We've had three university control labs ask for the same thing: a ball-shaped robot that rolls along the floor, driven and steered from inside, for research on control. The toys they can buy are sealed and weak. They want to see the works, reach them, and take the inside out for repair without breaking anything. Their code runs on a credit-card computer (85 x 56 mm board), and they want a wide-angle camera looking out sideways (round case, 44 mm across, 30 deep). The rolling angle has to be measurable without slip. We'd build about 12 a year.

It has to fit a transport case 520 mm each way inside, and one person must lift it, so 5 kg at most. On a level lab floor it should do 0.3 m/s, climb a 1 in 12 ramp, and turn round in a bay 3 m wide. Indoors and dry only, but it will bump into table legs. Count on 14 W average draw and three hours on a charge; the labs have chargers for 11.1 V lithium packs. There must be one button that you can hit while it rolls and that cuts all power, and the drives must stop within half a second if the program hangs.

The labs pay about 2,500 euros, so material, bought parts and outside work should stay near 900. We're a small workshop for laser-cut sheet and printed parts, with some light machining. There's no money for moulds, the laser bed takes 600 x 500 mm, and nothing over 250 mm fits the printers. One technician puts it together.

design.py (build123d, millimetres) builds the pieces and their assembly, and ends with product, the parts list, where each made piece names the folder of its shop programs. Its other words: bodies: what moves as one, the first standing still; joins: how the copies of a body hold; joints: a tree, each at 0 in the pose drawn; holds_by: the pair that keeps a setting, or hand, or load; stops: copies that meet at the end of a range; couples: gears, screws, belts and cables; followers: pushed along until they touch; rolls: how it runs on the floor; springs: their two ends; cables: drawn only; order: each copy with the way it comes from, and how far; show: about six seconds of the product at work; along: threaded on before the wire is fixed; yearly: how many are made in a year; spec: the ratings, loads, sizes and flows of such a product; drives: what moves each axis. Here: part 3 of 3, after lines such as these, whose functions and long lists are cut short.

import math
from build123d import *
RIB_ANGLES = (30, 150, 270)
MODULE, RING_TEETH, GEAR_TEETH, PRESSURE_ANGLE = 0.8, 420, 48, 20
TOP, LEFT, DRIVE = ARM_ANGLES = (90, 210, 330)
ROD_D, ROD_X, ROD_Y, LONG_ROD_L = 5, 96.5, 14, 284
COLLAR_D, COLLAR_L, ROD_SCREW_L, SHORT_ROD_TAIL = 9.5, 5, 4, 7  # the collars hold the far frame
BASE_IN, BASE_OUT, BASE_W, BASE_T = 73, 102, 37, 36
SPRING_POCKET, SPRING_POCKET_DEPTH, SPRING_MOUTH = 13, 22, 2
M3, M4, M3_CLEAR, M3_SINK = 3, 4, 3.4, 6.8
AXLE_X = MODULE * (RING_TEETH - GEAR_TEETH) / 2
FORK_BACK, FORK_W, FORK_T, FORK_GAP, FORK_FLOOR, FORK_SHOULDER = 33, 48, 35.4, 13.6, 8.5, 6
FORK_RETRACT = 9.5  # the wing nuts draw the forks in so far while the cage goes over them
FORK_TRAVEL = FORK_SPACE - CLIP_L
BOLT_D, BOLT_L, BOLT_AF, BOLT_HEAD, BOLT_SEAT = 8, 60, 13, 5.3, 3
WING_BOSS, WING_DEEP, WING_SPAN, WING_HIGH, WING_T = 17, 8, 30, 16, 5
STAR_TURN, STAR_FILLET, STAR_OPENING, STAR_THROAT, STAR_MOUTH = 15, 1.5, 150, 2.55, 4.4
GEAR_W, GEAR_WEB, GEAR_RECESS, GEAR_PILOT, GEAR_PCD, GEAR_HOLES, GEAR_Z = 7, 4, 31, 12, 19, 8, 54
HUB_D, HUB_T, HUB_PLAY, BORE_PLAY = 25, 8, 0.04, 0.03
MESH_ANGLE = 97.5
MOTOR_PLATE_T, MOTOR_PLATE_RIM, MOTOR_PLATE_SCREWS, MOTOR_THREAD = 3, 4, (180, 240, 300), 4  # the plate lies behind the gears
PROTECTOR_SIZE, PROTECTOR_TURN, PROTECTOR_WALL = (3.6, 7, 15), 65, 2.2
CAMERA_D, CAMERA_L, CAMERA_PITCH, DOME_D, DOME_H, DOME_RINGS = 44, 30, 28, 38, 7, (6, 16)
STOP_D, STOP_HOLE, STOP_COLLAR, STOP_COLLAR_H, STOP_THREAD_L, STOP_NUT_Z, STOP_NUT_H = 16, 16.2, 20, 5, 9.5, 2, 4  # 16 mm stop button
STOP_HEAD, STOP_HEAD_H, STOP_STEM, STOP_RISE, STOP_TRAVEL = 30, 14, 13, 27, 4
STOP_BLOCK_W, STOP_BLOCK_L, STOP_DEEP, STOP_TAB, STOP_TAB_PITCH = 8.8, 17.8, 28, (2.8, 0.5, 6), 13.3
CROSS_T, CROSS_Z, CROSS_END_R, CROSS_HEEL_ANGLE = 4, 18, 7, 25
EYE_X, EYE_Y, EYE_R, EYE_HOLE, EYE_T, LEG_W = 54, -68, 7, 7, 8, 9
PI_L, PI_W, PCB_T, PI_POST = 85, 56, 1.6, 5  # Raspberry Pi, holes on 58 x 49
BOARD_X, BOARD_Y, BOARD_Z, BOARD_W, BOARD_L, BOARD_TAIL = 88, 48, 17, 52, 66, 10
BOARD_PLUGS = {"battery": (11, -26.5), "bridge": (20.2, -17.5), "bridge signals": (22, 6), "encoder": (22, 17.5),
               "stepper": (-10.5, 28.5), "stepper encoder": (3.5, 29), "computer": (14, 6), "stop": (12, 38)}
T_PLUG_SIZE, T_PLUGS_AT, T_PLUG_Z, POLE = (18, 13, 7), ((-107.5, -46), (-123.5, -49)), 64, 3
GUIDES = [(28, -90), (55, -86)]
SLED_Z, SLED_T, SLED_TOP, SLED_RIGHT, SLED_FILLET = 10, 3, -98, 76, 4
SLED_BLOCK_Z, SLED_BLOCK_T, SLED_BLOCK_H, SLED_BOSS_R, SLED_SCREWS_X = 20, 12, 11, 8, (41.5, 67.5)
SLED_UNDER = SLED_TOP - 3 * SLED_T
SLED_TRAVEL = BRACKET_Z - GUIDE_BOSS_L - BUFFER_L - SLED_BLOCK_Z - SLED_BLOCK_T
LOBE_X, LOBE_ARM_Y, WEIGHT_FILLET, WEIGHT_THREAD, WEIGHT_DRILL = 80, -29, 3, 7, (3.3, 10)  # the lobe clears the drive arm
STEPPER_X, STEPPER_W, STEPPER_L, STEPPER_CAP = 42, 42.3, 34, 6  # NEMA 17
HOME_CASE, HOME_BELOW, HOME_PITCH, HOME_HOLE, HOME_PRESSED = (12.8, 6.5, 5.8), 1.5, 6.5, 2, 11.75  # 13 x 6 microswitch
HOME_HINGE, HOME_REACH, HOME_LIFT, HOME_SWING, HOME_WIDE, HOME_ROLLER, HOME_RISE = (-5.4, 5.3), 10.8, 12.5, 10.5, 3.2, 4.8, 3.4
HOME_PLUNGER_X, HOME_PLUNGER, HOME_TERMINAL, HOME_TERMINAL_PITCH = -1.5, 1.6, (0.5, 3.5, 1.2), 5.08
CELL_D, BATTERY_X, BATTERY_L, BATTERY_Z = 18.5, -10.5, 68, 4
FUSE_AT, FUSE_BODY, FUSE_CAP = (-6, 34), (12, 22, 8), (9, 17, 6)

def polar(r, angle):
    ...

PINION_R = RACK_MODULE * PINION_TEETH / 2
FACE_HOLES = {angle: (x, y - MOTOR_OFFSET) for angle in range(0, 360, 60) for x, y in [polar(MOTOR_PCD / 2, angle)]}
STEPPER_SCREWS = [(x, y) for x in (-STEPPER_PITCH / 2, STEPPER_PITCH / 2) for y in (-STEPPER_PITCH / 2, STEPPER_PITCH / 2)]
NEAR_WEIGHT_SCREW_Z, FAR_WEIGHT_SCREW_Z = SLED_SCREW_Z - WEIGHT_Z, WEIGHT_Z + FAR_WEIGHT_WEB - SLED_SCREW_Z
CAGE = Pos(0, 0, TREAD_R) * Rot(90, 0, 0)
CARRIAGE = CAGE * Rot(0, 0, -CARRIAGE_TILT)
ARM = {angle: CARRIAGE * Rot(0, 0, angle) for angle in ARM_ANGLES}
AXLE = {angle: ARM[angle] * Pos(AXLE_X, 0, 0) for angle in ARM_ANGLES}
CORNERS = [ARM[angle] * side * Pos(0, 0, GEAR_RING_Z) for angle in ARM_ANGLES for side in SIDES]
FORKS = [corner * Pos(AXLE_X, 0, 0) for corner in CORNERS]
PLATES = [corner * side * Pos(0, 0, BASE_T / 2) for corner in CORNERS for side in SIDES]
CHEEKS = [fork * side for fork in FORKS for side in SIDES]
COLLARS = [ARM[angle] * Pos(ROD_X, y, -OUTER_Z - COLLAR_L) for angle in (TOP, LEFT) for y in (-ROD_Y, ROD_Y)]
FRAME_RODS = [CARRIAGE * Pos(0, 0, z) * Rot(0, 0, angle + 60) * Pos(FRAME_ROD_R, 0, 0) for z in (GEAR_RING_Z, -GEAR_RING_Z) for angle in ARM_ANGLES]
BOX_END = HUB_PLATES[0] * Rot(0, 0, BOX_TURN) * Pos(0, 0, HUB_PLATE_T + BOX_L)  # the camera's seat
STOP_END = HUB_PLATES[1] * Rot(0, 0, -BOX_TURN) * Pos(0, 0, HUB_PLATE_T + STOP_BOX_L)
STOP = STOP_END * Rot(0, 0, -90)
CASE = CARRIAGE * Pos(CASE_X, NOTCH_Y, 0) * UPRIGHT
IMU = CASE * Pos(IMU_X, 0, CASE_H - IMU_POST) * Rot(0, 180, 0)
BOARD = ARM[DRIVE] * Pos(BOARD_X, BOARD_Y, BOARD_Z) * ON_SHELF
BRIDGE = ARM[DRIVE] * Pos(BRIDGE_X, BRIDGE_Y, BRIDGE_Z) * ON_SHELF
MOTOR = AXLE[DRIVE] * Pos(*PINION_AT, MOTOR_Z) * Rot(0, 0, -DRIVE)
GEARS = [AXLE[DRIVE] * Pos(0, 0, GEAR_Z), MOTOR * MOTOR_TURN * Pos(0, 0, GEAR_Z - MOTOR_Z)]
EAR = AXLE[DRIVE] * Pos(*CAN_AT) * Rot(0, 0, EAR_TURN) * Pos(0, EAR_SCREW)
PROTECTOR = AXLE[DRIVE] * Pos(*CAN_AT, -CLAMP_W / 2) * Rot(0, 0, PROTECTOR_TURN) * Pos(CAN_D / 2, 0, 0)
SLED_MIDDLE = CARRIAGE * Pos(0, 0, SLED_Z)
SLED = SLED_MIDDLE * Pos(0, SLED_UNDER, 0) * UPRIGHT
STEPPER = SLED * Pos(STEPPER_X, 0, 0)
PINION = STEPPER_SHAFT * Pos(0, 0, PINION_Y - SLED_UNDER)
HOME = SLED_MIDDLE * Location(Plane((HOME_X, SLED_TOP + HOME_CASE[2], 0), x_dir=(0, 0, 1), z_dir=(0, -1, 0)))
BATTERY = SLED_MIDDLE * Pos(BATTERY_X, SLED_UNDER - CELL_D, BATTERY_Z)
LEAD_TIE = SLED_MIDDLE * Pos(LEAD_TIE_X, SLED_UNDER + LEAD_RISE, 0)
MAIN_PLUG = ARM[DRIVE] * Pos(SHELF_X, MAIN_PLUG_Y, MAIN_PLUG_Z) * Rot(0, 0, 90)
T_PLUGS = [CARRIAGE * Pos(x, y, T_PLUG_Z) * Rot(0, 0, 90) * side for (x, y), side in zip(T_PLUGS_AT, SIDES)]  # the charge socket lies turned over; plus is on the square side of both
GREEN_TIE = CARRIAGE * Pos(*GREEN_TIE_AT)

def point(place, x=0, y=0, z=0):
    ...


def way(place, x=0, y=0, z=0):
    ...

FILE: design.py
def copies(name, *numbers):
    return [f"{name}-{n}" for n in numbers]


def run(name, first, last):
    return copies(name, *range(first, last + 1))


def put(what, direction, travel, **more):
    return {"put": [what] if isinstance(what, str) else what, "from": direction, "travel": travel, **more}


def made(folder, material, finish, **more):
    return {"folder": folder, "material": material, "finish": finish, **more}


def unit(name, material, finish, grams, **more):
    return {"bought": name, "material": material, "finish": finish, "grams": grams, **more}


def thread(d, pitch, start, end, male=False):
    return {"male": male, "d": d, "pitch": pitch, "from": list(start), "to": list(end)}


def cable(d, colour, *stops):
    """stops: a body, a point and, where it matters, a direction; else the cable runs on toward the next point."""
    spots = [Vector(*stop[1]) for stop in stops]
    toward = lambda k: ((spots[min(k + 1, len(spots) - 1)] - spots[k]).normalized() if k + 1 < len(spots) else Vector()) + ((spots[k] - spots[k - 1]).normalized() if k else Vector())
    return {"d": d, "finish": f"{colour} plastic", "through": [[stop[0], stop[1], stop[2] if len(stop) > 2 else list(toward(k).normalized())] for k, stop in enumerate(stops)]}


def on(place, x, y, z, heading=None, body="carriage"):
    return (body, point(place, x, y, z)) + ((way(place, *heading),) if heading else ())


def socket(name, x=0, y=0, leaving=True):
    """The two stops of a wire that stands up from a plug of the drive board."""
    px, py = BOARD_PLUGS[name]
    stops = [on(BOARD, px + x, py + y, z, (0, 0, 1 if leaving else -1)) for z in (PCB_T, PCB_T + 8)]
    return stops if leaving else stops[::-1]


NEAR, FAR, AXIS = [0, -1, 0], [0, 1, 0], [0, 1, 0]
UP, DOWN = way(CARRIAGE, y=1), way(CARRIAGE, y=-1)
SHELF_UP = way(BOARD, z=1)
NAMES = dict(zip(ARM_ANGLES, ("top", "left", "drive")))
GREY, BLACK, AMBER = "#a9abae plastic", "black plastic", "clear orange"
GEAR_MOTOR = "gear motor 37 mm, 50:1, 12 V, 200 rpm, 0.3 N m, stall 1.18 N m at 5 A, with encoder and suppression capacitor"
STEPPER_MOTOR = "NEMA stepper motor 17, 42 x 34, D shaft 5, 0.26 N m, 1.3 A, with magnetic encoder and plugged leads"
STOP_BUTTON = "emergency stop button 16 mm, 30 mm head, twist release, 1 NC"
HOME_SWITCH = "subminiature microswitch with lever, roller, 13 x 6, 3 A, PCB"
CAMERA = "fisheye camera 5 MP, 3.3 V, in a round case of 44 mm"
HUB_THREADS = [thread(3, 0.5, (*polar(GEAR_PCD / 2, 45 + 90 * k), 0), (*polar(GEAR_PCD / 2, 45 + 90 * k), -HUB_T)) for k in range(4)] + [thread(M4, 0.7, (HUB_D / 2, 0, -HUB_T / 2), (2, 0, -HUB_T / 2))]


def weight_threads(z):
    return [thread(M4, 0.7, (x, SLED_UNDER, z), (x, SLED_UNDER - WEIGHT_THREAD, z)) for x in SLED_SCREWS_X]


def fork_body(k):
    riders = ["Motor cradle-1", "Gear motor-1", "Clamp screw-1", "Clamp nut-1", *run("Bearing outer ring", 13, 14), "Bearing spacer-1", *run("Long screw", 1, 2),
              "Motor plate-1", *run("Motor screw", 1, 3), "Motor protector-1"] if k == 2 else []
    return [c for name in ("Fork", "Fork bolt", "Wing nut") for c in run(name, 2 * k + 1, 2 * k + 2)] + run("Bearing outer ring", 4 * k + 1, 4 * k + 4) + run("Slot bush", 4 * k + 1, 4 * k + 4) + riders


STARS = ["Red star retainer-1", *run("Star retainer", 1, 5)]
WEIGHTS = ["Near steering weight-1", "Far steering weight-1"]
AXIAL_RODS = run("Short rod", 1, 2) + run("Long rod", 1, 4)
HUB_TIES = run("Red hub tie", 1, 3) + run("Yellow hub tie", 1, 3)

def shaft_body(k):
    riders = ["Shaft hub-1", "Hub gear-1", "Hub set screw-1", *run("Bearing inner ring", 13, 14), *run("Cap screw", 1, 4)] if k == 2 else []
    return [f"Roller shaft-{k + 1}", *run("Roller", 2 * k + 1, 2 * k + 2), *run("Roller flange", 4 * k + 1, 4 * k + 4), *run("Bearing inner ring", 4 * k + 1, 4 * k + 4), *STARS[2 * k:2 * k + 2], *riders]


BODIES = {
    "carriage": ["Arm base-1"],
    "cage": [*run("Gear ring", 1, 2), *run("Tread ring", 1, 2), *run("Rib", 1, 3), "Near rib tie-1", "Far rib tie-1"],
    **{f"{name} forks": fork_body(k) for k, name in enumerate(NAMES.values())},
    **{f"{name} shaft": shaft_body(k) for k, name in enumerate(NAMES.values())},
    "motor shaft": ["Gear motor shaft-1", "Motor hub-1", "Hub gear-2", "Hub set screw-2", *run("Cap screw", 5, 8)],
    "sled": ["Battery plate-1", *run("Sled plate", 1, 2), *run("Sled block", 1, 2), *run("Sled bush", 1, 4), *WEIGHTS, *run("Weight screw", 1, 4), "Stepper-1", *run("Stepper screw", 1, 4),
             "Home switch-1", "Home switch terminals-1", *run("Switch screw", 1, 2), *run("Switch nut", 1, 2), "Battery-1", *run("Battery strap", 1, 2), "Battery fuse-1", "Sled lead tie-1"],
    "home lever": ["Home switch lever-1"],
    "stop button": ["Stop button head-1"],
    "steering pinion": ["Stepper shaft-1", "Steering pinion-1", "Pinion set screw-1"],
}


def bearing(n):
    return [f"Bearing outer ring-{n}", f"Bearing inner ring-{n}"]


def frame_steps(side):
    """A triangle of bases and rods with its forks, plates and hub plate. Its last two bases close in together, onto the ends of all three rods.
    The glue sets with the axial rods through both triangles, which lines them up."""
    first, second, last = (0, 1, 2) if side == 0 else (0, 2, 1)
    base = lambda k: f"Arm base-{2 * k + side + 1}"
    edge = lambda a, b: a if (b - a) % 3 == 1 else b
    bar = lambda a, b: f"Frame rod-{3 * side + edge(a, b) + 1}"
    along = lambda a, b, length=1: way(FRAME_RODS[edge(a, b)], y=length if (b - a) % 3 == 1 else -length)
    steps = [{"put": [base(first)]}, put(bar(first, second), along(first, second), 20), put(bar(first, last), along(first, last), 20),
             put(base(second), along(first, second), 20), put(base(last), along(first, last), 20),
             put(bar(second, last), (NEAR, FAR)[side], 25, aside={base(k): along(first, k, 40) for k in (second, last)})]
    for k in range(3):
        n = 2 * k + side + 1
        corner = CORNERS[n - 1]
        out = way(corner, x=1)
        steps += [put(f"Fork spring-{n}", out, 40),
                  {"group": f"fork {n}", "steps": [{"put": [f"Fork-{n}"]}, put(f"Fork bolt-{n}", out, 120),
                                                   *[put(what, way(CHEEKS[c - 1], z=1), 15) for c in (2 * n - 1, 2 * n) for what in (bearing(c), f"Slot bush-{c}")]]},
                  put(f"@fork {n}", out, 70), put(f"Wing nut-{n}", way(corner, x=-1), 20)]
        for p in (2 * n - 1, 2 * n):
            steps += [put(f"Arm plate-{p}", way(PLATES[p - 1], z=1), 10), put(run("Plate screw", 4 * p - 3, 4 * p), way(PLATES[p - 1], z=1), 15)]
    if side == 0:
        steps += [{"group": "camera", "steps": [{"put": ["Camera box-1"]}, put(run("Insert", 1, 4), FAR, 10), put(["Camera-1", "Camera lens-1"], NEAR, 35), put(run("Cap screw", 9, 10), FAR, 80),
                                                put("Hub plate-1", FAR, 15), put(run("Hub plate screw", 1, 4), FAR, 15)]}, put("@camera", NEAR, 50)]
    else:
        steps += [{"group": "stop", "steps": [{"put": ["Stop box-1"]}, put(run("Insert", 5, 8), NEAR, 10), put(["Stop button body-1", "Stop button head-1"], FAR, 15),
                                              put("Stop button nut-1", NEAR, 90), put("Stop button contacts-1", NEAR, 90),
                                              put("Stop plate-1", NEAR, 15), put(run("Hub plate screw", 5, 8), NEAR, 15)]}, put("@stop", FAR, 65)]
    return steps + [{"put": HUB_TIES[3 * side:3 * side + 3], "in_place": "tied"}]


def roller_steps(n):
    out = way(CORNERS[n - 1], z=1)
    return [{"group": f"roller {n}", "steps": [{"put": [f"Roller-{n}"]}, put(f"Roller flange-{2 * n - 1}", out, 8), put(f"Roller flange-{2 * n}", [-v for v in out], 8)]},
            put(f"@roller {n}", way(CORNERS[n - 1], x=1), 55)]


def gear_steps(k, hub_name):
    return {"group": f"gear {k}", "steps": [{"put": [hub_name]}, put(f"Hub gear-{k}", NEAR, 10), put(run("Cap screw", 4 * k - 3, 4 * k), NEAR, 12)]}


FORKS_IN = {c: way(ARM[angle], x=-FORK_RETRACT) for angle, name in NAMES.items()
            for c in BODIES[f"{name} forks"] + BODIES[f"{name} shaft"] + (BODIES["motor shaft"] if angle == DRIVE else [])}
CLIP_WAY = 90
RIB_OUT = [way(CAGE, *polar(1, angle)) for angle in RIB_ANGLES]

ORDER = [
    *frame_steps(0),
    put(AXIAL_RODS, FAR, 260),
    put(run("Long spacer", 1, 3) + ["Short spacer-1"], FAR, 220),
    {"group": "plugs", "steps": [{"put": ["Plug holder-1"]}, put(run("T plug", 1, 2), NEAR, 10)]}, put("@plugs", FAR, 220),
    {"group": "middle", "steps": [{"put": ["Board shelf-1"]}, put("Cross plate-1", SHELF_UP, 30), put("Middle spacer-2", SHELF_UP, 30), put("Cross plate-2", SHELF_UP, 30), put("Middle spacer-1", UP, 20),
                                  put("Computer tray-1", UP, 30), put(run("Plate screw", 49, 52), UP, 35), put("Computer-1", UP, 30), put(run("Board screw", 1, 4), UP, 30), put("Header socket-1", UP, 20),
                                  {"group": "lid", "steps": [{"put": ["Computer lid-1"]}, put("Inertial sensor-1", DOWN, 10), put(run("Board screw", 5, 6), DOWN, 10)]},
                                  put("@lid", UP, 15), put(run("Plate screw", 53, 56), UP, 15),
                                  put("Motor bridge-1", SHELF_UP, 25), put(run("Board screw", 7, 10), SHELF_UP, 20), put("Drive board-1", SHELF_UP, 15), put(run("Plate screw", 57, 60), SHELF_UP, 15),
                                  put("Main plug-1", NEAR, 15)]},
    put("@middle", FAR, 230), put("Short spacer-2", FAR, 140),
    {"group": "far frame", "steps": frame_steps(1)}, put("@far frame", FAR, 100),
    put(run("Rod collar", 1, 4), FAR, 40), *[put(f"Rod set screw-{n}", way(place, x=1), 8) for n, place in enumerate(COLLARS, 1)],
    {"group": "drive", "steps": [{"put": ["Motor cradle-1"]}, put(bearing(13), NEAR, 45), put("Bearing spacer-1", NEAR, 40), put(bearing(14), NEAR, 10), put(["Gear motor-1", "Gear motor shaft-1"], NEAR, 50),
                                 put("Motor plate-1", NEAR, 25), put(run("Motor screw", 1, 3), NEAR, 10), put("Motor protector-1", FAR, 40),
                                 put("Clamp nut-1", way(EAR, y=1), 15), put("Clamp screw-1", way(EAR, x=1), 20),
                                 gear_steps(2, "Motor hub-1"), put("@gear 2", NEAR, 20), put("Hub set screw-2", way(GEARS[1], x=1), 15)]},
    put("@drive", way(ARM[DRIVE], y=1), 60), put(run("Long screw", 1, 2), way(ARM[DRIVE], y=1), 30),
    *[step for n in range(1, 7) for step in roller_steps(n)],
    gear_steps(1, "Shaft hub-1"), put("@gear 1", way(ARM[DRIVE], *polar(1, MESH_ANGLE + 180)), 50),
    put(run("Roller shaft", 1, 3), NEAR, 250), put("Hub set screw-1", way(GEARS[0], x=1), 15), *[put(star_copy, way(place, *polar(1, STAR_OPENING + 180)), 12) for star_copy, place in zip(STARS, FORKS)],
    {"group": "sled", "steps": [{"put": ["Stepper-1", "Stepper shaft-1"]}, put("Battery plate-1", UP, 30), put("Sled plate-1", UP, 30), put("Sled plate-2", UP, 30), put(run("Stepper screw", 1, 4), UP, 15),
                                put("Steering pinion-1", UP, 20), put("Pinion set screw-1", way(PINION, x=1), 10),
                                *[{"group": f"block {k}", "steps": [{"put": [f"Sled block-{k}"]}, put(run("Sled bush", 2 * k - 1, 2 * k), NEAR, 12)]} for k in (1, 2)],
                                put("Rack-1", way(STEPPER, x=1), 30), put(["Home switch-1", "Home switch terminals-1", "Home switch lever-1"], UP, 15), put(run("Switch screw", 1, 2), DOWN, 20), put(run("Switch nut", 1, 2), UP, 8),
                                put("@block 1", UP, 20), put("@block 2", UP, 20), put(WEIGHTS, DOWN, 50), put(run("Weight screw", 1, 4), UP, 30), put("Battery fuse-1", UP, 15),
                                {"put": ["Sled lead tie-1"], "in_place": "tied"}, put("Battery-1", DOWN, 45), {"put": run("Battery strap", 1, 2), "in_place": "tied"}, put(run("Guide rod", 1, 2), NEAR, 200)]},
    *[step for k, (side, name) in enumerate(((NEAR, "Near"), (FAR, "Far")), 1) for step in (
        {"group": f"bracket {k}", "steps": [{"put": [f"Bracket block-{k}"]}, put(run("Block insert", 2 * k - 1, 2 * k), way(ARM[DRIVE], x=1), 8), put(f"Bracket bolt-{k}", [-v for v in side], 50),
                                            put(f"{name} rail bracket-1", side, 15), put(f"Bracket washer-{k}", side, 10), put(f"Bracket nut-{k}", side, 10),
                                            put(run("Sled buffer", 2 * k - 1, 2 * k), [-v for v in side], 10)]},
        put(f"@bracket {k}", side, 45), put(run("Rod set screw", 2 * k + 3, 2 * k + 4), way(ARM[DRIVE], x=1), 8), *([put("@sled", FAR, 290)] if k == 1 else []))],
    {"put": [*run("Eye tie", 1, 2), "Green lead tie-1"], "in_place": "tied"},
    {"group": "cage", "steps": [{"put": ["Rib-1"]}, *[put(ring, [-v for v in RIB_OUT[0]], 40) for ring in run("Tread ring", 1, 2) + run("Gear ring", 1, 2)], put("Rib-2", RIB_OUT[1], 130)]},
    put("@cage", FAR, 380, aside=FORKS_IN),
    *[{"put": [f"Fork stop-{n}"], "path": [way(corner, y=-CLIP_WAY), way(corner, z=2 * CLIP_WAY)]} for n, corner in enumerate(CORNERS, 1)],
    put("Rib-3", RIB_OUT[2], 130),
    {"put": ["Near rib tie-1", "Far rib tie-1"], "in_place": "tied"},
]

DRIVE_ARM = ARM[DRIVE]
BUNDLE = 1.3  # from the middle of four leads to each


def on_sled(place, x, y, z, heading=None):
    return on(place, x, y, z, heading, "sled")


def travel_loop(across, up):
    """From the tie on the sled to the near cable eye: 135 long for the 116 that the sled's far stop asks. It would need 180 to reach the ring's teeth or the left shaft."""
    a, b = across * BUNDLE, up * BUNDLE
    return [on_sled(LEAD_TIE, 3, b, a, (-1, 0, 0)), on_sled(LEAD_TIE, -3, b, a, (-1, 0, 0)), on_sled(LEAD_TIE, -14 - a, 2 + b, a - 6), on(CARRIAGE, -39 - a, b - 95, -16), on(CARRIAGE, -42 - a, b - 87, -42),
            on(CARRIAGE, -49 - a, b - 76, -50), on(CARRIAGE, -EYE_X - a, EYE_Y + b, -26), *[on(CARRIAGE, -EYE_X - a, EYE_Y + b, z, (0, 0, 1)) for z in (CROSS_Z - EYE_T - 2, CROSS_Z + 2)]]


def battery_lead(colour, k):
    """From the pack, the red one through the fuse, by the travel loop to the T plug; then across the carriage to the main plug and the board, where the red one takes pin 1."""
    x = FUSE_AT[0] + 4 * (k - 1)
    out = [on_sled(BATTERY, x - BATTERY_X, 9, -BATTERY_L / 2, (0, 0, -1)), on_sled(SLED_MIDDLE, x, -116, -48, (0, 0, -1)), on_sled(SLED_MIDDLE, x, -108, -56, (0, 1, 0)), on_sled(SLED_MIDDLE, x, -100, -45, (0, 0, 1))]
    if k > 0:
        first, start = [cable(2.4, colour, *out)], [on_sled(SLED_MIDDLE, x, -100, -23, (0, 0, 1)), on_sled(SLED_MIDDLE, x + 2, -97.5, -14), on_sled(SLED_MIDDLE, x - 1, -100.5, -4)]
        onward = [(-52, -75, 38), (-50, -93, 55), (-61, -112, 62), (-81, -118, 62), (-98, -102, 63), (-107, -78, T_PLUG_Z)]
    else:
        first, start = [], [*out, on_sled(SLED_MIDDLE, x - 1, -99, -20), on_sled(SLED_MIDDLE, x + 3, -99, -8)]
        onward = [(-55, -70, 34), (-67, -75, 50), (-86, -76, 58), (-100, -69, 63)]
    end = T_PLUG_SIZE[0] / 2
    return [*first, cable(2.4, colour, *start, *travel_loop(-1, -k), *[on(CARRIAGE, *spot) for spot in onward], on(T_PLUGS[0], -end, POLE * k, 0, (1, 0, 0))),
            cable(2.4, colour, on(T_PLUGS[0], end, POLE * k, 0, (1, 0, 0)), on(CARRIAGE, -109 - 2 * k, -24, 57), on(GREEN_TIE, -BUNDLE * k, -BUNDLE, 4, (0, 0, -1)), on(GREEN_TIE, -BUNDLE * k, -BUNDLE, -4, (0, 0, -1)),
                  on(CARRIAGE, -109 - k, -28, 14 + k), on(CARRIAGE, -99, -44, 2 + 1.6 * k), on(CARRIAGE, -78, -51, 1.6 * k, (1, 0, 0)), on(CARRIAGE, -14, -50.5 + 1.6 * k, 0),
                  on(CARRIAGE, 50, -50, -1.6 * k, (1, 0, 0)), on(CARRIAGE, 69, -42, -1.6 * k), on(CARRIAGE, 73 - 2 * k, -24, 6),
                  on(DRIVE_ARM, 74 - 2 * k, 17, 26), on(DRIVE_ARM, 80 - 2 * k, 22, 53), on(DRIVE_ARM, 92 - 3 * k, 32, 69), on(MAIN_PLUG, -10.5, 3.6 * k, 0, (1, 0, 0))),
            cable(2.4, colour, on(MAIN_PLUG, 10.5, 3.6 * k, 0, (1, 0, 0)), on(DRIVE_ARM, 95 - 3 * k, 70 - 2 * k, 74), on(DRIVE_ARM, 76, 70 - 2 * k, 62), on(DRIVE_ARM, 68, 63 - 2 * k, 52), *socket("battery", -2 * k, leaving=False))]


def charge_lead(colour, k):
    """From the second T plug's socket, which is parked on a blind plug, through the tie and back to the first one's solder cups."""
    end = T_PLUG_SIZE[0] / 2
    return cable(2.4, colour, on(T_PLUGS[1], end, POLE * k, 0, (1, 0, 0)), on(CARRIAGE, -125 + 2 * k, -24 - 3 * k, 61), on(CARRIAGE, -119 + k, -14 - 3 * k, 51),
                 *[on(GREEN_TIE, -BUNDLE * k, BUNDLE, z, (0, 0, -1)) for z in (4, -4)], on(GREEN_TIE, 7, 2 + BUNDLE * k, -11), on(GREEN_TIE, 14, BUNDLE * k, -2, (0, 0, 1)),
                 on(CARRIAGE, -101 - 2 * k, -20, 54), on(CARRIAGE, -105 - 2.5 * k, -27, 64), on(T_PLUGS[0], end, POLE * k, 1.5, (-1, 0, 0)))


def bridge_leads(colour, k):
    """From the board, where the red one takes pin 1, to the bridge, and on to the motor, the red one through the protector."""
    start = [on(BRIDGE, 16, -11 - 1.5 * k, 6, (1, 0, 0)), on(DRIVE_ARM, 96, 74, 55 + 2 * k), on(DRIVE_ARM, 107, 89 + 2 * k, 50 + 2 * k), on(DRIVE_ARM, 123 + 2 * k, 84 + 2 * k, 25), on(DRIVE_ARM, 128 + 3 * k, 74 + 2 * k, -8)]
    end = [on(MOTOR, 5 * k, y, -60, (0, -1, 0), "drive forks") for y in (18, 7)]
    tail = lambda y, heading: [on(PROTECTOR, PROTECTOR_SIZE[0] / 2, y, z, (0, 0, heading), "drive forks") for z in (0, -4)][::-heading]
    ways = [start + [on(DRIVE_ARM, 145, 65, -25)] + tail(-1.5, 1), tail(1.5, -1) + [on(DRIVE_ARM, 146, 57, -24, body="drive forks")] + end] if k > 0 else [start + end]
    return [cable(2, colour, *socket("bridge", -2 * k), on(DRIVE_ARM, 70, 77 - k, 35 - 2 * k), on(DRIVE_ARM, 82, 88 - k, 36 - 2 * k), on(DRIVE_ARM, 94, 76, 38 - 1.5 * k), on(BRIDGE, 16, 3.5 + 1.5 * k, 6, (-1, 0, 0))),
            *[cable(2, colour, *stops) for stops in ways]]


def stop_lead(colour, k):
    return cable(1.2, colour, on(STOP, STOP_BLOCK_W / 2, k * STOP_TAB_PITCH / 2, -STOP_DEEP - STOP_TAB[2], (0, 0, -1)), on(STOP_END, 5 * k, -2.5, -132, (0, 0, -1)), on(CARRIAGE, 12, 2 * k, -43), on(CARRIAGE, 45, 4 + k, -42),
                 on(DRIVE_ARM, 66, 53 + k, -30), *socket("stop", k, leaving=False))


def computer_lead(colour, k):
    return cable(1.6, colour, *socket("computer", 0, 2 * k), on(DRIVE_ARM, 70, 60, 20 - 2 * k), on(DRIVE_ARM, 68 + 1.7 * k, 52, 40), on(DRIVE_ARM, 68 + 1.7 * k, 25, 52), on(DRIVE_ARM, 66 + 1.7 * k, 0, 56),
                 on(CARRIAGE, 36, -30 - 1.7 * k, 55), on(CARRIAGE, 5, -23 - k, 51 + 1.7 * k), on(CASE, 4 - 2 * k, -36, 21, (0, 1, 0)), on(CASE, -9 - 2 * k, -10, 20), on(CASE, -14 - 2 * k, 10, 19), on(CASE, -14 - 2 * k, 21.5, 19, (0, 1, 0)))


def stepper_lead(colour, name, k):
    """Up through the notch in the sled's plates, by the travel loop, and through the far cable eye to the board."""
    x = -STEPPER_W / 2 - 1.7
    return cable(2.6, colour, on_sled(STEPPER, x, 2 * k, 5 - STEPPER_L, (0, 0, 1)), on_sled(STEPPER, x, 2 * k, -4, (0, 0, 1)), on_sled(SLED, 11, 2 * k, 6.5 + k), *travel_loop(1, k),
                 on(CARRIAGE, -48, -66 + k, 31 - k), on(CARRIAGE, -34, -63 + 1.5 * k, 32 - k), on(CARRIAGE, -10, -62 + 1.5 * k, 20), on(CARRIAGE, 30, -63 + 1.5 * k, 6), on(CARRIAGE, 47, -66 + 1.5 * k, 2),
                 *[on(CARRIAGE, EYE_X, EYE_Y + 1.5 * k, z, (0, 0, -1)) for z in (EYE_T - CROSS_Z + 2, -CROSS_Z - 2)], on(CARRIAGE, 59, -62 + k, -32 + k), on(CARRIAGE, 66, -44, -35 + 1.5 * k),
                 on(DRIVE_ARM, 67 - k, 14, -29 + k), on(DRIVE_ARM, 68 - k, BOARD_Y + BOARD_PLUGS[name][0] - 8, -18), *socket(name, leaving=False))


def home_lead():
    """Along the near sled block, under rack and rods, and down the notch to the stepper's outlet, where it joins the encoder's cable."""
    edge, low, x = 0.8 - SLED_BLOCK_Z, 3 * SLED_T + 0.7, -STEPPER_W / 2 - 1.7
    return cable(1.2, "white", on_sled(HOME, HOME_TERMINAL_PITCH, -HOME_BELOW - HOME_TERMINAL[1], HOME_CASE[2] / 2, (0, -1, 0)), on_sled(SLED, 78.5, -10, 11.5), on_sled(SLED, 75, edge + 1, low + 0.5),
                 *[on_sled(SLED, along, edge, low, (-1, 0, 0)) for along in (66, 22)], on_sled(SLED, 17, -12, low + 1), *[on_sled(STEPPER, x, -4.2, z, (0, 0, -1)) for z in (2 * SLED_T, 5 - STEPPER_L)])


product = {
    "name": "Spherical rolling robot platform",
    "yearly": 12,
    "pieces": {
        "Gear ring": made("gear_ring", "MDF", "MDF"),
        "Tread ring": made("tread_ring", "MDF", "MDF"),
        "Rib": made("rib", "MDF", "MDF"),
        "Arm base": made("arm_base", "PLA", GREY),
        "Arm plate": made("arm_plate", "acrylic", "clear"),
        "Fork": made("fork", "PLA", GREY),
        "Fork spring": made("fork_spring", "spring steel", "steel"),
        "Fork stop": made("fork_stop", "PETG", "clear"),
        "Roller": made("roller", "acetal (POM)", "white plastic"),
        "Roller flange": made("roller_flange", "acetal (POM)", BLACK),
        "Roller shaft": made("roller_shaft", "stainless steel 303", "stainless steel"),
        "Red star retainer": made("star_retainer", "PET", "#d8404c plastic"),
        "Star retainer": made("star_retainer", "PET", "clear"),
        "Slot bush": made("slot_bush", "acetal (POM)", BLACK),
        "Frame rod": made("frame_rod", "aluminium 6061-T6", "black anodised"),
        "Long rod": made("long_rod", "aluminium 6061-T6", "black anodised"),
        "Short rod": made("short_rod", "aluminium 6061-T6", "black anodised"),
        "Guide rod": made("guide_rod", "steel C45", "blackened steel"),
        "Long spacer": made("long_spacer", "aluminium 6061-T6", "aluminium"),
        "Short spacer": made("short_spacer", "aluminium 6061-T6", "aluminium"),
        "Middle spacer": made("middle_spacer", "aluminium 6061-T6", "aluminium"),
        "Bearing spacer": made("bearing_spacer", "aluminium 6061-T6", "aluminium"),
        "Hub plate": made("hub_plate", "acetal (POM)", BLACK),
        "Camera box": made("camera_box", "PLA", "#d4d5d6 plastic"),
        "Stop plate": made("stop_plate", "acetal (POM)", BLACK),
        "Stop box": made("stop_box", "PLA", "#d4d5d6 plastic"),
        "Cross plate": made("cross_plate", "PLA", GREY),
        "Computer tray": made("computer_tray", "PETG", BLACK),
        "Computer lid": made("computer_lid", "PETG", BLACK),
        "Board shelf": made("board_shelf", "PETG", GREY),
        "Plug holder": made("plug_holder", "PETG", GREY),
        "Drive board": made("drive_board", "FR4", "#1f6b34 plastic"),
        "Motor cradle": made("motor_cradle", "PETG", GREY),
        "Motor plate": made("motor_plate", "aluminium 6061-T6", "aluminium"),
        "Hub gear": made("hub_gear", "aluminium 6061-T6", "aluminium"),
        "Motor hub": made("motor_hub", "aluminium 6061-T6", "aluminium", threads=HUB_THREADS),
        "Shaft hub": made("shaft_hub", "aluminium 6061-T6", "aluminium", threads=HUB_THREADS),
        "Bracket block": made("bracket_block", "PLA", GREY),
        "Near rail bracket": made("near_rail_bracket", "PLA", GREY),
        "Far rail bracket": made("far_rail_bracket", "PLA", GREY),
        "Rack": made("rack", "mild steel S235", "blackened steel"),
        "Steering pinion": made("steering_pinion", "brass C360", "brass"),
        "Sled block": made("sled_block", "PLA", GREY),
        "Sled plate": made("sled_plate", "acrylic", AMBER),
        "Battery plate": made("battery_plate", "acrylic", AMBER),
        "Near steering weight": made("near_steering_weight", "mild steel S235", "black paint", threads=weight_threads(NEAR_WEIGHT_SCREW_Z)),
        "Far steering weight": made("far_steering_weight", "mild steel S235", "black paint", threads=weight_threads(FAR_WEIGHT_SCREW_Z)),
        "Gear motor": unit(GEAR_MOTOR, "steel", "zinc steel", 198, threads=[thread(M3, 0.5, (x, y, 0), (x, y, -MOTOR_THREAD)) for x, y in FACE_HOLES.values()]),
        "Motor protector": unit("bimetal motor protector 15 x 7 x 3.6, 24 V DC, opens at 70 C or after 8 s at 4 A, self-resetting", "steel", "steel", 2),
        "Gear motor shaft": unit(GEAR_MOTOR, "steel", "steel", 7),
        "Stepper": unit(STEPPER_MOTOR, "steel", "black paint", 232, threads=[thread(3, 0.5, (x, y, 0), (x, y, -4.5)) for x, y in STEPPER_SCREWS]),
        "Stepper shaft": unit(STEPPER_MOTOR, "stainless steel 303", "steel", 4),
        "Battery": unit("lithium-ion battery 6 x 18650, 3S2P, 11.1 V 5.2 Ah, 20 A, with balancing protection board that reads its thermistor", "steel", "#1f3f9c plastic", 300),
        "Battery fuse": unit("mini blade fuse 15 A, 32 V, in an in-line holder with cap and adhesive foot", "PA6", BLACK, 5),
        "Stop button body": unit(STOP_BUTTON, "PA6", BLACK, 5, threads=[thread(STOP_D, 1, (0, 0, -STOP_THREAD_L), (0, 0, -0.5), male=True)]),
        "Stop button head": unit(STOP_BUTTON, "PA6", "red plastic", 6),
        "Stop button nut": unit(STOP_BUTTON, "PA6", "grey plastic", 1.5, threads=[thread(STOP_D, 1, (0, 0, -STOP_NUT_Z - STOP_NUT_H), (0, 0, -STOP_NUT_Z))]),
        "Stop button contacts": unit(STOP_BUTTON, "PA6", "grey plastic", 5),
        "Home switch": unit(HOME_SWITCH, "PBT-GF30", BLACK, 0.45),
        "Home switch terminals": unit(HOME_SWITCH, "brass", "silver-plated", 0.066),
        "Home switch lever": unit(HOME_SWITCH, "stainless spring steel 301", "stainless steel", 0.2),
        "Header socket": unit("ribbon socket 2 x 20, 2.54 pitch", "PBT-GF30", BLACK, 4),
        "Computer": unit("single-board computer Raspberry Pi 3 B, 5 V, with Wi-Fi", "FR4", "green paint", 45),
        "Inertial sensor": unit("nine-axis inertial sensor module BNO055, 3.3 V", "FR4", "blue paint", 3),
        "Motor bridge": unit("motor driver module, H-bridge 6 to 24 V, 10 A", "FR4", "#1d6fa5 paint", 22),
        "Camera": unit(CAMERA, "ABS", BLACK, 38, threads=[thread(3, 0.5, (x, 0, 0), (x, 0, 7)) for x in (-CAMERA_PITCH / 2, CAMERA_PITCH / 2)]),
        "Camera lens": unit(CAMERA, "glass", "#17141c paint", 10),
        "Main plug": unit("XT60 plug and socket, 30 A", "PA6", "#e2c21c plastic", 7),
        "T plug": unit("T plug and socket, 25 A", "PA6", "#c22d35 plastic", 4),
        "Bearing outer ring": {"bought": "BEARING 625"},
        "Bearing inner ring": {"bought": "BEARING 625"},
        "Sled bush": unit("sintered bronze bush 6 x 9 x 10", "sintered bronze", "bronze", 2.3),
        "Sled buffer": unit("rubber buffer ring 6 x 12 x 6, 50 Shore A", "rubber NR", "black rubber", 0.6),
        "Rod collar": unit("shaft collar 5 x 9.5 x 5, tapped M3", "steel", "zinc steel", 1.8, threads=[thread(M3, 0.5, (COLLAR_D / 2, 0, COLLAR_L / 2), (ROD_D / 2, 0, COLLAR_L / 2))]),
        "Fork bolt": unit("nylon hexagon bolt M8 x 60", "PA6", "white plastic", 4.3, threads=[thread(BOLT_D, 1.25, (0, 0, 0), (0, 0, -BOLT_L), male=True)]),
        "Wing nut": unit("self-locking nylon wing nut M8, span 30", "PA6", BLACK, 2.6, threads=[thread(BOLT_D, 1.25, (0, 0, 0), (0, 0, WING_DEEP))]),
        "Plate screw": {"bought": "TAPPING 2.9x9.5"},
        "Long screw": {"bought": "TAPPING 2.9x16"},
        "Board screw": {"bought": "TAPPING 2.2x6.5"},
        "Cap screw": {"bought": "ISO4762 M3x8 with locking patch", "finish": "stainless steel"},
        "Clamp screw": {"bought": "ISO4762 M3x20"},
        "Clamp nut": {"bought": "ISO10511 M3"},
        "Stepper screw": {"bought": "ISO7380 M3x12 with locking patch"},
        "Hub plate screw": {"bought": "ISO10642 M3x10", "finish": "stainless steel"},
        "Hub set screw": {"bought": "ISO4026 M4x6 with locking patch"},
        "Pinion set screw": {"bought": "ISO4026 M3x4 with locking patch"},
        "Rod set screw": {"bought": "ISO4026 M3x4 with locking patch"},
        "Motor screw": {"bought": "ISO4762 M3x6 with locking patch"},
        "Weight screw": {"bought": "ISO4762 M4x25 with locking patch"},
        "Switch screw": {"bought": "ISO4762 M1.6x16 with locking patch"},
        "Switch nut": {"bought": "ISO4032 M1.6"},
        "Insert": {"bought": "INSERT M3x6"},
        "Block insert": {"bought": "INSERT M3x4"},
        "Bracket bolt": {"bought": "ISO4017 M4x20"},
        "Bracket washer": {"bought": "ISO7089 M4"},
        "Bracket nut": {"bought": "ISO10511 M4"},
        "Red hub tie": unit("cable tie 2.5 x 100, nylon, 80 N", "PA6", "#e0405a plastic", 0.3, flexible=True),
        "Yellow hub tie": unit("cable tie 2.5 x 100, nylon, 80 N", "PA6", "#d5d83a plastic", 0.3, flexible=True),
        "Green lead tie": unit("cable tie 2.5 x 100, nylon, 80 N", "PA6", "#2f8f62 plastic", 0.3, flexible=True),
        "Eye tie": unit("cable tie 2.5 x 100, nylon, 80 N", "PA6", BLACK, 0.3, flexible=True),
        "Sled lead tie": unit("cable tie 2.5 x 100, nylon, 80 N", "PA6", BLACK, 0.3, flexible=True),
        "Battery strap": unit("releasable cable tie 3.6 x 250, nylon, 130 N", "PA6", BLACK, 1.1, flexible=True),
        "Near rib tie": unit("three releasable cable ties 3.6 x 250 end to end, nylon, 130 N", "PA6", BLACK, 3.3, flexible=True),
        "Far rib tie": unit("three releasable cable ties 3.6 x 250 end to end, nylon, 130 N", "PA6", BLACK, 3.2, flexible=True),
    },
    "bodies": BODIES,
    "joins": [
        *[[f"Frame rod-{3 * side + k + 1}", f"Arm base-{2 * ((k + end) % 3) + side + 1}", "glue"] for side in (0, 1) for k in range(3) for end in (0, 1)],
        *[[bar, f"Arm base-{2 * (n // 2) + 1}", "glue"] for n, bar in enumerate(AXIAL_RODS)],  # on the near side only: all else slides off the rods' ends for repair
        *[[rib_copy, ring, "glue"] for rib_copy in run("Rib", 1, 2) for ring in run("Tread ring", 1, 2) + run("Gear ring", 1, 2)],  # the third rib stays dry, so that the carriage comes out
        *[[tie, held, "tie"] for n, tie in enumerate(HUB_TIES) for held in (f"Frame rod-{n + 1}", ("Hub plate-1", "Stop plate-1")[n // 3])],
        *[[tie, rib_copy, "tie"] for tie in ("Near rib tie-1", "Far rib tie-1") for rib_copy in run("Rib", 1, 3)],  # drawn to 15 N, which is 4 MPa in the ribs' necks
        *[[tie, held, "tie"] for tie in run("Battery strap", 1, 2) for held in ("Battery-1", "Sled plate-2")],
        *[[f"Eye tie-{n}", f"Cross plate-{n}", "tie"] for n in (1, 2)],
        ["Sled lead tie-1", "Battery plate-1", "tie"],
        ["Battery fuse-1", "Battery plate-1", "glue"],
        *[[held, "Plug holder-1", "glue"] for held in ("Long spacer-3", "Short spacer-1", *run("T plug", 1, 2))],  # of each pair of plugs, the lower half
        ["Main plug-1", "Board shelf-1", "glue"],  # the board's half
        ["Header socket-1", "Computer-1", "press"],
        ["Motor protector-1", "Motor cradle-1", "glue"],
        *[[f"Fork stop-{n}", f"Fork spring-{n}", "snap"] for n in range(1, 7)],
        *[[f"Bearing outer ring-{n + 1}", f"Fork-{n // 2 + 1}", "press"] for n in range(12)],
        *[[ring, "Motor cradle-1", "glue"] for ring in run("Bearing outer ring", 13, 14)],
        *[[star_copy, f"Roller shaft-{n // 2 + 1}", "snap"] for n, star_copy in enumerate(STARS)],
        *[[f"Sled bush-{n + 1}", f"Sled block-{n // 2 + 1}", "glue"] for n in range(4)],  # the glue sets with the rods in the bushes, which lines them up
        *[[guide, f"{name} rail bracket-1", "glue"] for guide in run("Guide rod", 1, 2) for name in ("Near", "Far")],  # the rods tie the brackets together, so that both take the sled's blow
        *[[f"Sled buffer-{n + 1}", ("Near rail bracket-1", "Far rail bracket-1")[n // 2], "glue"] for n in range(4)],
        *[[f"Insert-{n + 1}", ("Camera box-1", "Stop box-1")[n // 4], "press"] for n in range(8)],  # knurled, and melted in with a hot tip
        *[[f"Block insert-{n + 1}", f"Bracket block-{n // 2 + 1}", "press"] for n in range(4)],
        ["Motor cradle-1", "Gear motor-1", "clamp"],
    ],
    "joints": [
        {"name": "cage", "type": "hinge", "on": "carriage", "moves": "cage", "at": point(CAGE), "axis": AXIS},
        {"name": "steer", "type": "slide", "on": "carriage", "moves": "sled", "at": point(CARRIAGE, *GUIDES[0]), "axis": AXIS, "range": [SLED_Z - SLED_TRAVEL, SLED_Z + SLED_TRAVEL]},
        {"name": "home lever", "type": "hinge", "on": "sled", "moves": "home lever", "at": point(HOME, *HOME_HINGE, HOME_CASE[2] / 2), "axis": way(HOME, z=-1), "range": [0, HOME_SWING]},
        {"name": "stop button", "type": "slide", "on": "carriage", "moves": "stop button", "at": point(STOP, z=STOP_RISE), "axis": NEAR, "range": [0, STOP_TRAVEL], "holds_by": ["Stop button head-1", "Stop button body-1"]},
        {"name": "steering pinion", "type": "hinge", "on": "sled", "moves": "steering pinion", "at": point(PINION), "axis": UP},
        *[{"name": f"{name} forks", "type": "slide", "on": "carriage", "moves": f"{name} forks", "at": point(AXLE[angle]), "axis": way(ARM[angle], x=1), "range": [-FORK_TRAVEL, 0]} for angle, name in NAMES.items()],
        *[{"name": f"{name} shaft", "type": "hinge", "on": f"{name} forks", "moves": f"{name} shaft", "at": point(AXLE[angle]), "axis": AXIS} for angle, name in NAMES.items()],
        {"name": "motor shaft", "type": "hinge", "on": "drive forks", "moves": "motor shaft", "at": point(MOTOR), "axis": AXIS},
    ],
    "stops": [
        {"joint": "steer", "at": SLED_Z - SLED_TRAVEL, "between": ["Sled block-1", "Sled buffer-1"]},
        {"joint": "steer", "at": SLED_Z + SLED_TRAVEL, "between": ["Sled block-2", "Sled buffer-3"]},
        *[{"joint": f"{name} forks", "at": end, "between": [f"{piece}-{2 * k + 1}" for piece in pair]}
          for k, name in enumerate(NAMES.values()) for end, pair in ((0, ("Wing nut", "Arm base")), (-FORK_TRAVEL, ("Fork", "Fork stop")))],
    ],
    "couples": [
        *[{"follows": f"{name} shaft", "drive": "cage", "ratio": RING_TEETH / GEAR_TEETH, "between": [f"Roller-{2 * k + side}", f"Gear ring-{side}"]}
          for k, name in enumerate(NAMES.values()) for side in (1, 2)],
        {"follows": "motor shaft", "drive": "drive shaft", "ratio": -1, "between": ["Hub gear-2", "Hub gear-1"]},
        {"follows": "steering pinion", "drive": "steer", "ratio": -math.degrees(1 / PINION_R), "between": ["Steering pinion-1", "Rack-1"]},
    ],
    "followers": [{"joint": f"{name} forks", "between": [f"Wing nut-{2 * k + 1}", f"Arm base-{2 * k + 1}"], "toward": 1} for k, name in enumerate(NAMES.values())]
    + [{"joint": "home lever", "between": ["Home switch lever-1", "Rack-1"], "toward": -1}],
    "springs": [{"copy": f"Fork spring-{n + 1}", "from": ["carriage", point(corner, BASE_OUT - SPRING_POCKET_DEPTH)], "to": [f"{NAMES[ARM_ANGLES[n // 2]]} forks", point(corner, AXLE_X - FORK_BACK)]} for n, corner in enumerate(CORNERS)],
    "rolls": {"along": [1, 0, 0], "wheels": [["cage", "Tread ring-1"], ["cage", "Tread ring-2"]], "driven_by": "cage"},
    # Roll: the mass centre hangs 53 under the axis, which gives 2.2 N m.
    # Steer: the sled (1.34 kg of 4.3, 98 each way) moves the mass centre 30 sideways, and the treads stand 27 out, so the last 11 of its travel tip the cage.
    #   Left at its stop the sled would throw the cage over, so the program draws it back to 40 when the inertial sensor reads 1 degree of lean.
    "drives": [
        {"joint": "cage", "by": ["Gear motor-1", "Gear motor shaft-1"], "rated": 2.2, "peak": 8.8, "speed": 137, "brake": False},
        {"joint": "steer", "by": ["Stepper-1", "Stepper shaft-1"], "rated": 14, "peak": 20, "speed": 250, "brake": False},
    ],

    # Rails. 11.1 V, 10 A: one pack; 15 A fuse on the sled; T plug; main plug (XT60); then a 10 A fuse and the main transistors on the drive board.
    #   The second T plug is the charge socket (12.6 V, 2 A), behind the sled's fuse.
    #   5 V, 3 A: converter on the drive board, for computer and motor encoder. 3.3 V, 0.1 A: regulator on the drive board, for watchdog, stepper logic and encoder.
    # Stop button, which is also the main switch: on the axis, outside the far frame. Its NC contact holds the main transistors on, by two thin leads, so it cuts all power.
    # Watchdog on the drive board: 0.1 s after the program's last beat the bridge's PWM is held low, which brakes the motor, and the stepper's driver sleeps. The program stops beating when the radio link is lost.
    # Gear motor (5 A at stall): motor bridge, red and black leads, the red one through the protector; the bridge is fed and steered from the drive board. Its encoder: black cable to the drive board.
    # Stepper (1.3 A a phase): driver on the drive board, black cable through the cable eyes. Its encoder and the home switch: grey cable beside it.
    #   The switch is pressed over the far half of the travel, so at power-up it tells the side, and the sled finds its zero on the way to the middle.
    # Computer: red, brown and orange ribbon from the drive board to the header socket; the inertial sensor's cores are split from it. Camera: its own ribbon.
    "cables": [
        *battery_lead("red", 1), *battery_lead("black", -1), charge_lead("green", 1), charge_lead("black", -1), stop_lead("red", 1), stop_lead("black", -1),
        *bridge_leads("red", 1), *bridge_leads("black", -1),
        cable(2, "purple", *socket("bridge signals"), on(DRIVE_ARM, 73, 78, 12), on(DRIVE_ARM, 84, 85, 16), on(DRIVE_ARM, 95, 72, 22), on(BRIDGE, 5, 19, 5, (-1, 0, 0))),
        cable(2.6, "black", *socket("encoder"), on(DRIVE_ARM, 72, 80, 0), on(DRIVE_ARM, 82, 96, 0), on(DRIVE_ARM, 101, 92, -6), on(DRIVE_ARM, 116, 74, -20), on(MOTOR, 0, 20, -60, (0, -1, 0), "drive forks"), on(MOTOR, 0, 7, -60, (0, -1, 0), "drive forks")),
        computer_lead("brown", -1), computer_lead("red", 0), computer_lead("orange", 1),
        stepper_lead("black", "stepper", -1), stepper_lead("grey", "stepper encoder", 1), home_lead(),
        cable(0.6, "white", on(BOX_END, 0, 0, 0, (0, 0, -1)), on(CARRIAGE, 0, 0, 64.5, (0, 0, -1)), on(CARRIAGE, 0, 0, 59), on(CASE, 9, -46, 26), on(CASE, 9, -34, 19, (0, 1, 0)), on(CASE, 4, -23, 18), on(CASE, 2.5, -18, 14.1, (0, 0.3, -1))),
        cable(1.2, "yellow", on(IMU, -3, 9, 3, (0, 1, 0)), on(CASE, 9.5, 15, 18), on(CASE, 8, 21.5, 19, (0, 1, 0))),
    ],
    "order": ORDER,
    "show": [{"move": {"cage": 150}, "seconds": 1.6}, {"move": {"cage": 240, "steer": SLED_Z - 50}, "seconds": 1}, {"move": {"cage": 370, "steer": SLED_Z + 50}, "seconds": 1.4},
             {"move": {"cage": 500, "steer": 0}, "seconds": 1.4}],
    "spec": {"grams": 4300, "volts": 11.1, "watts": 14, "run_hours": 3},
}
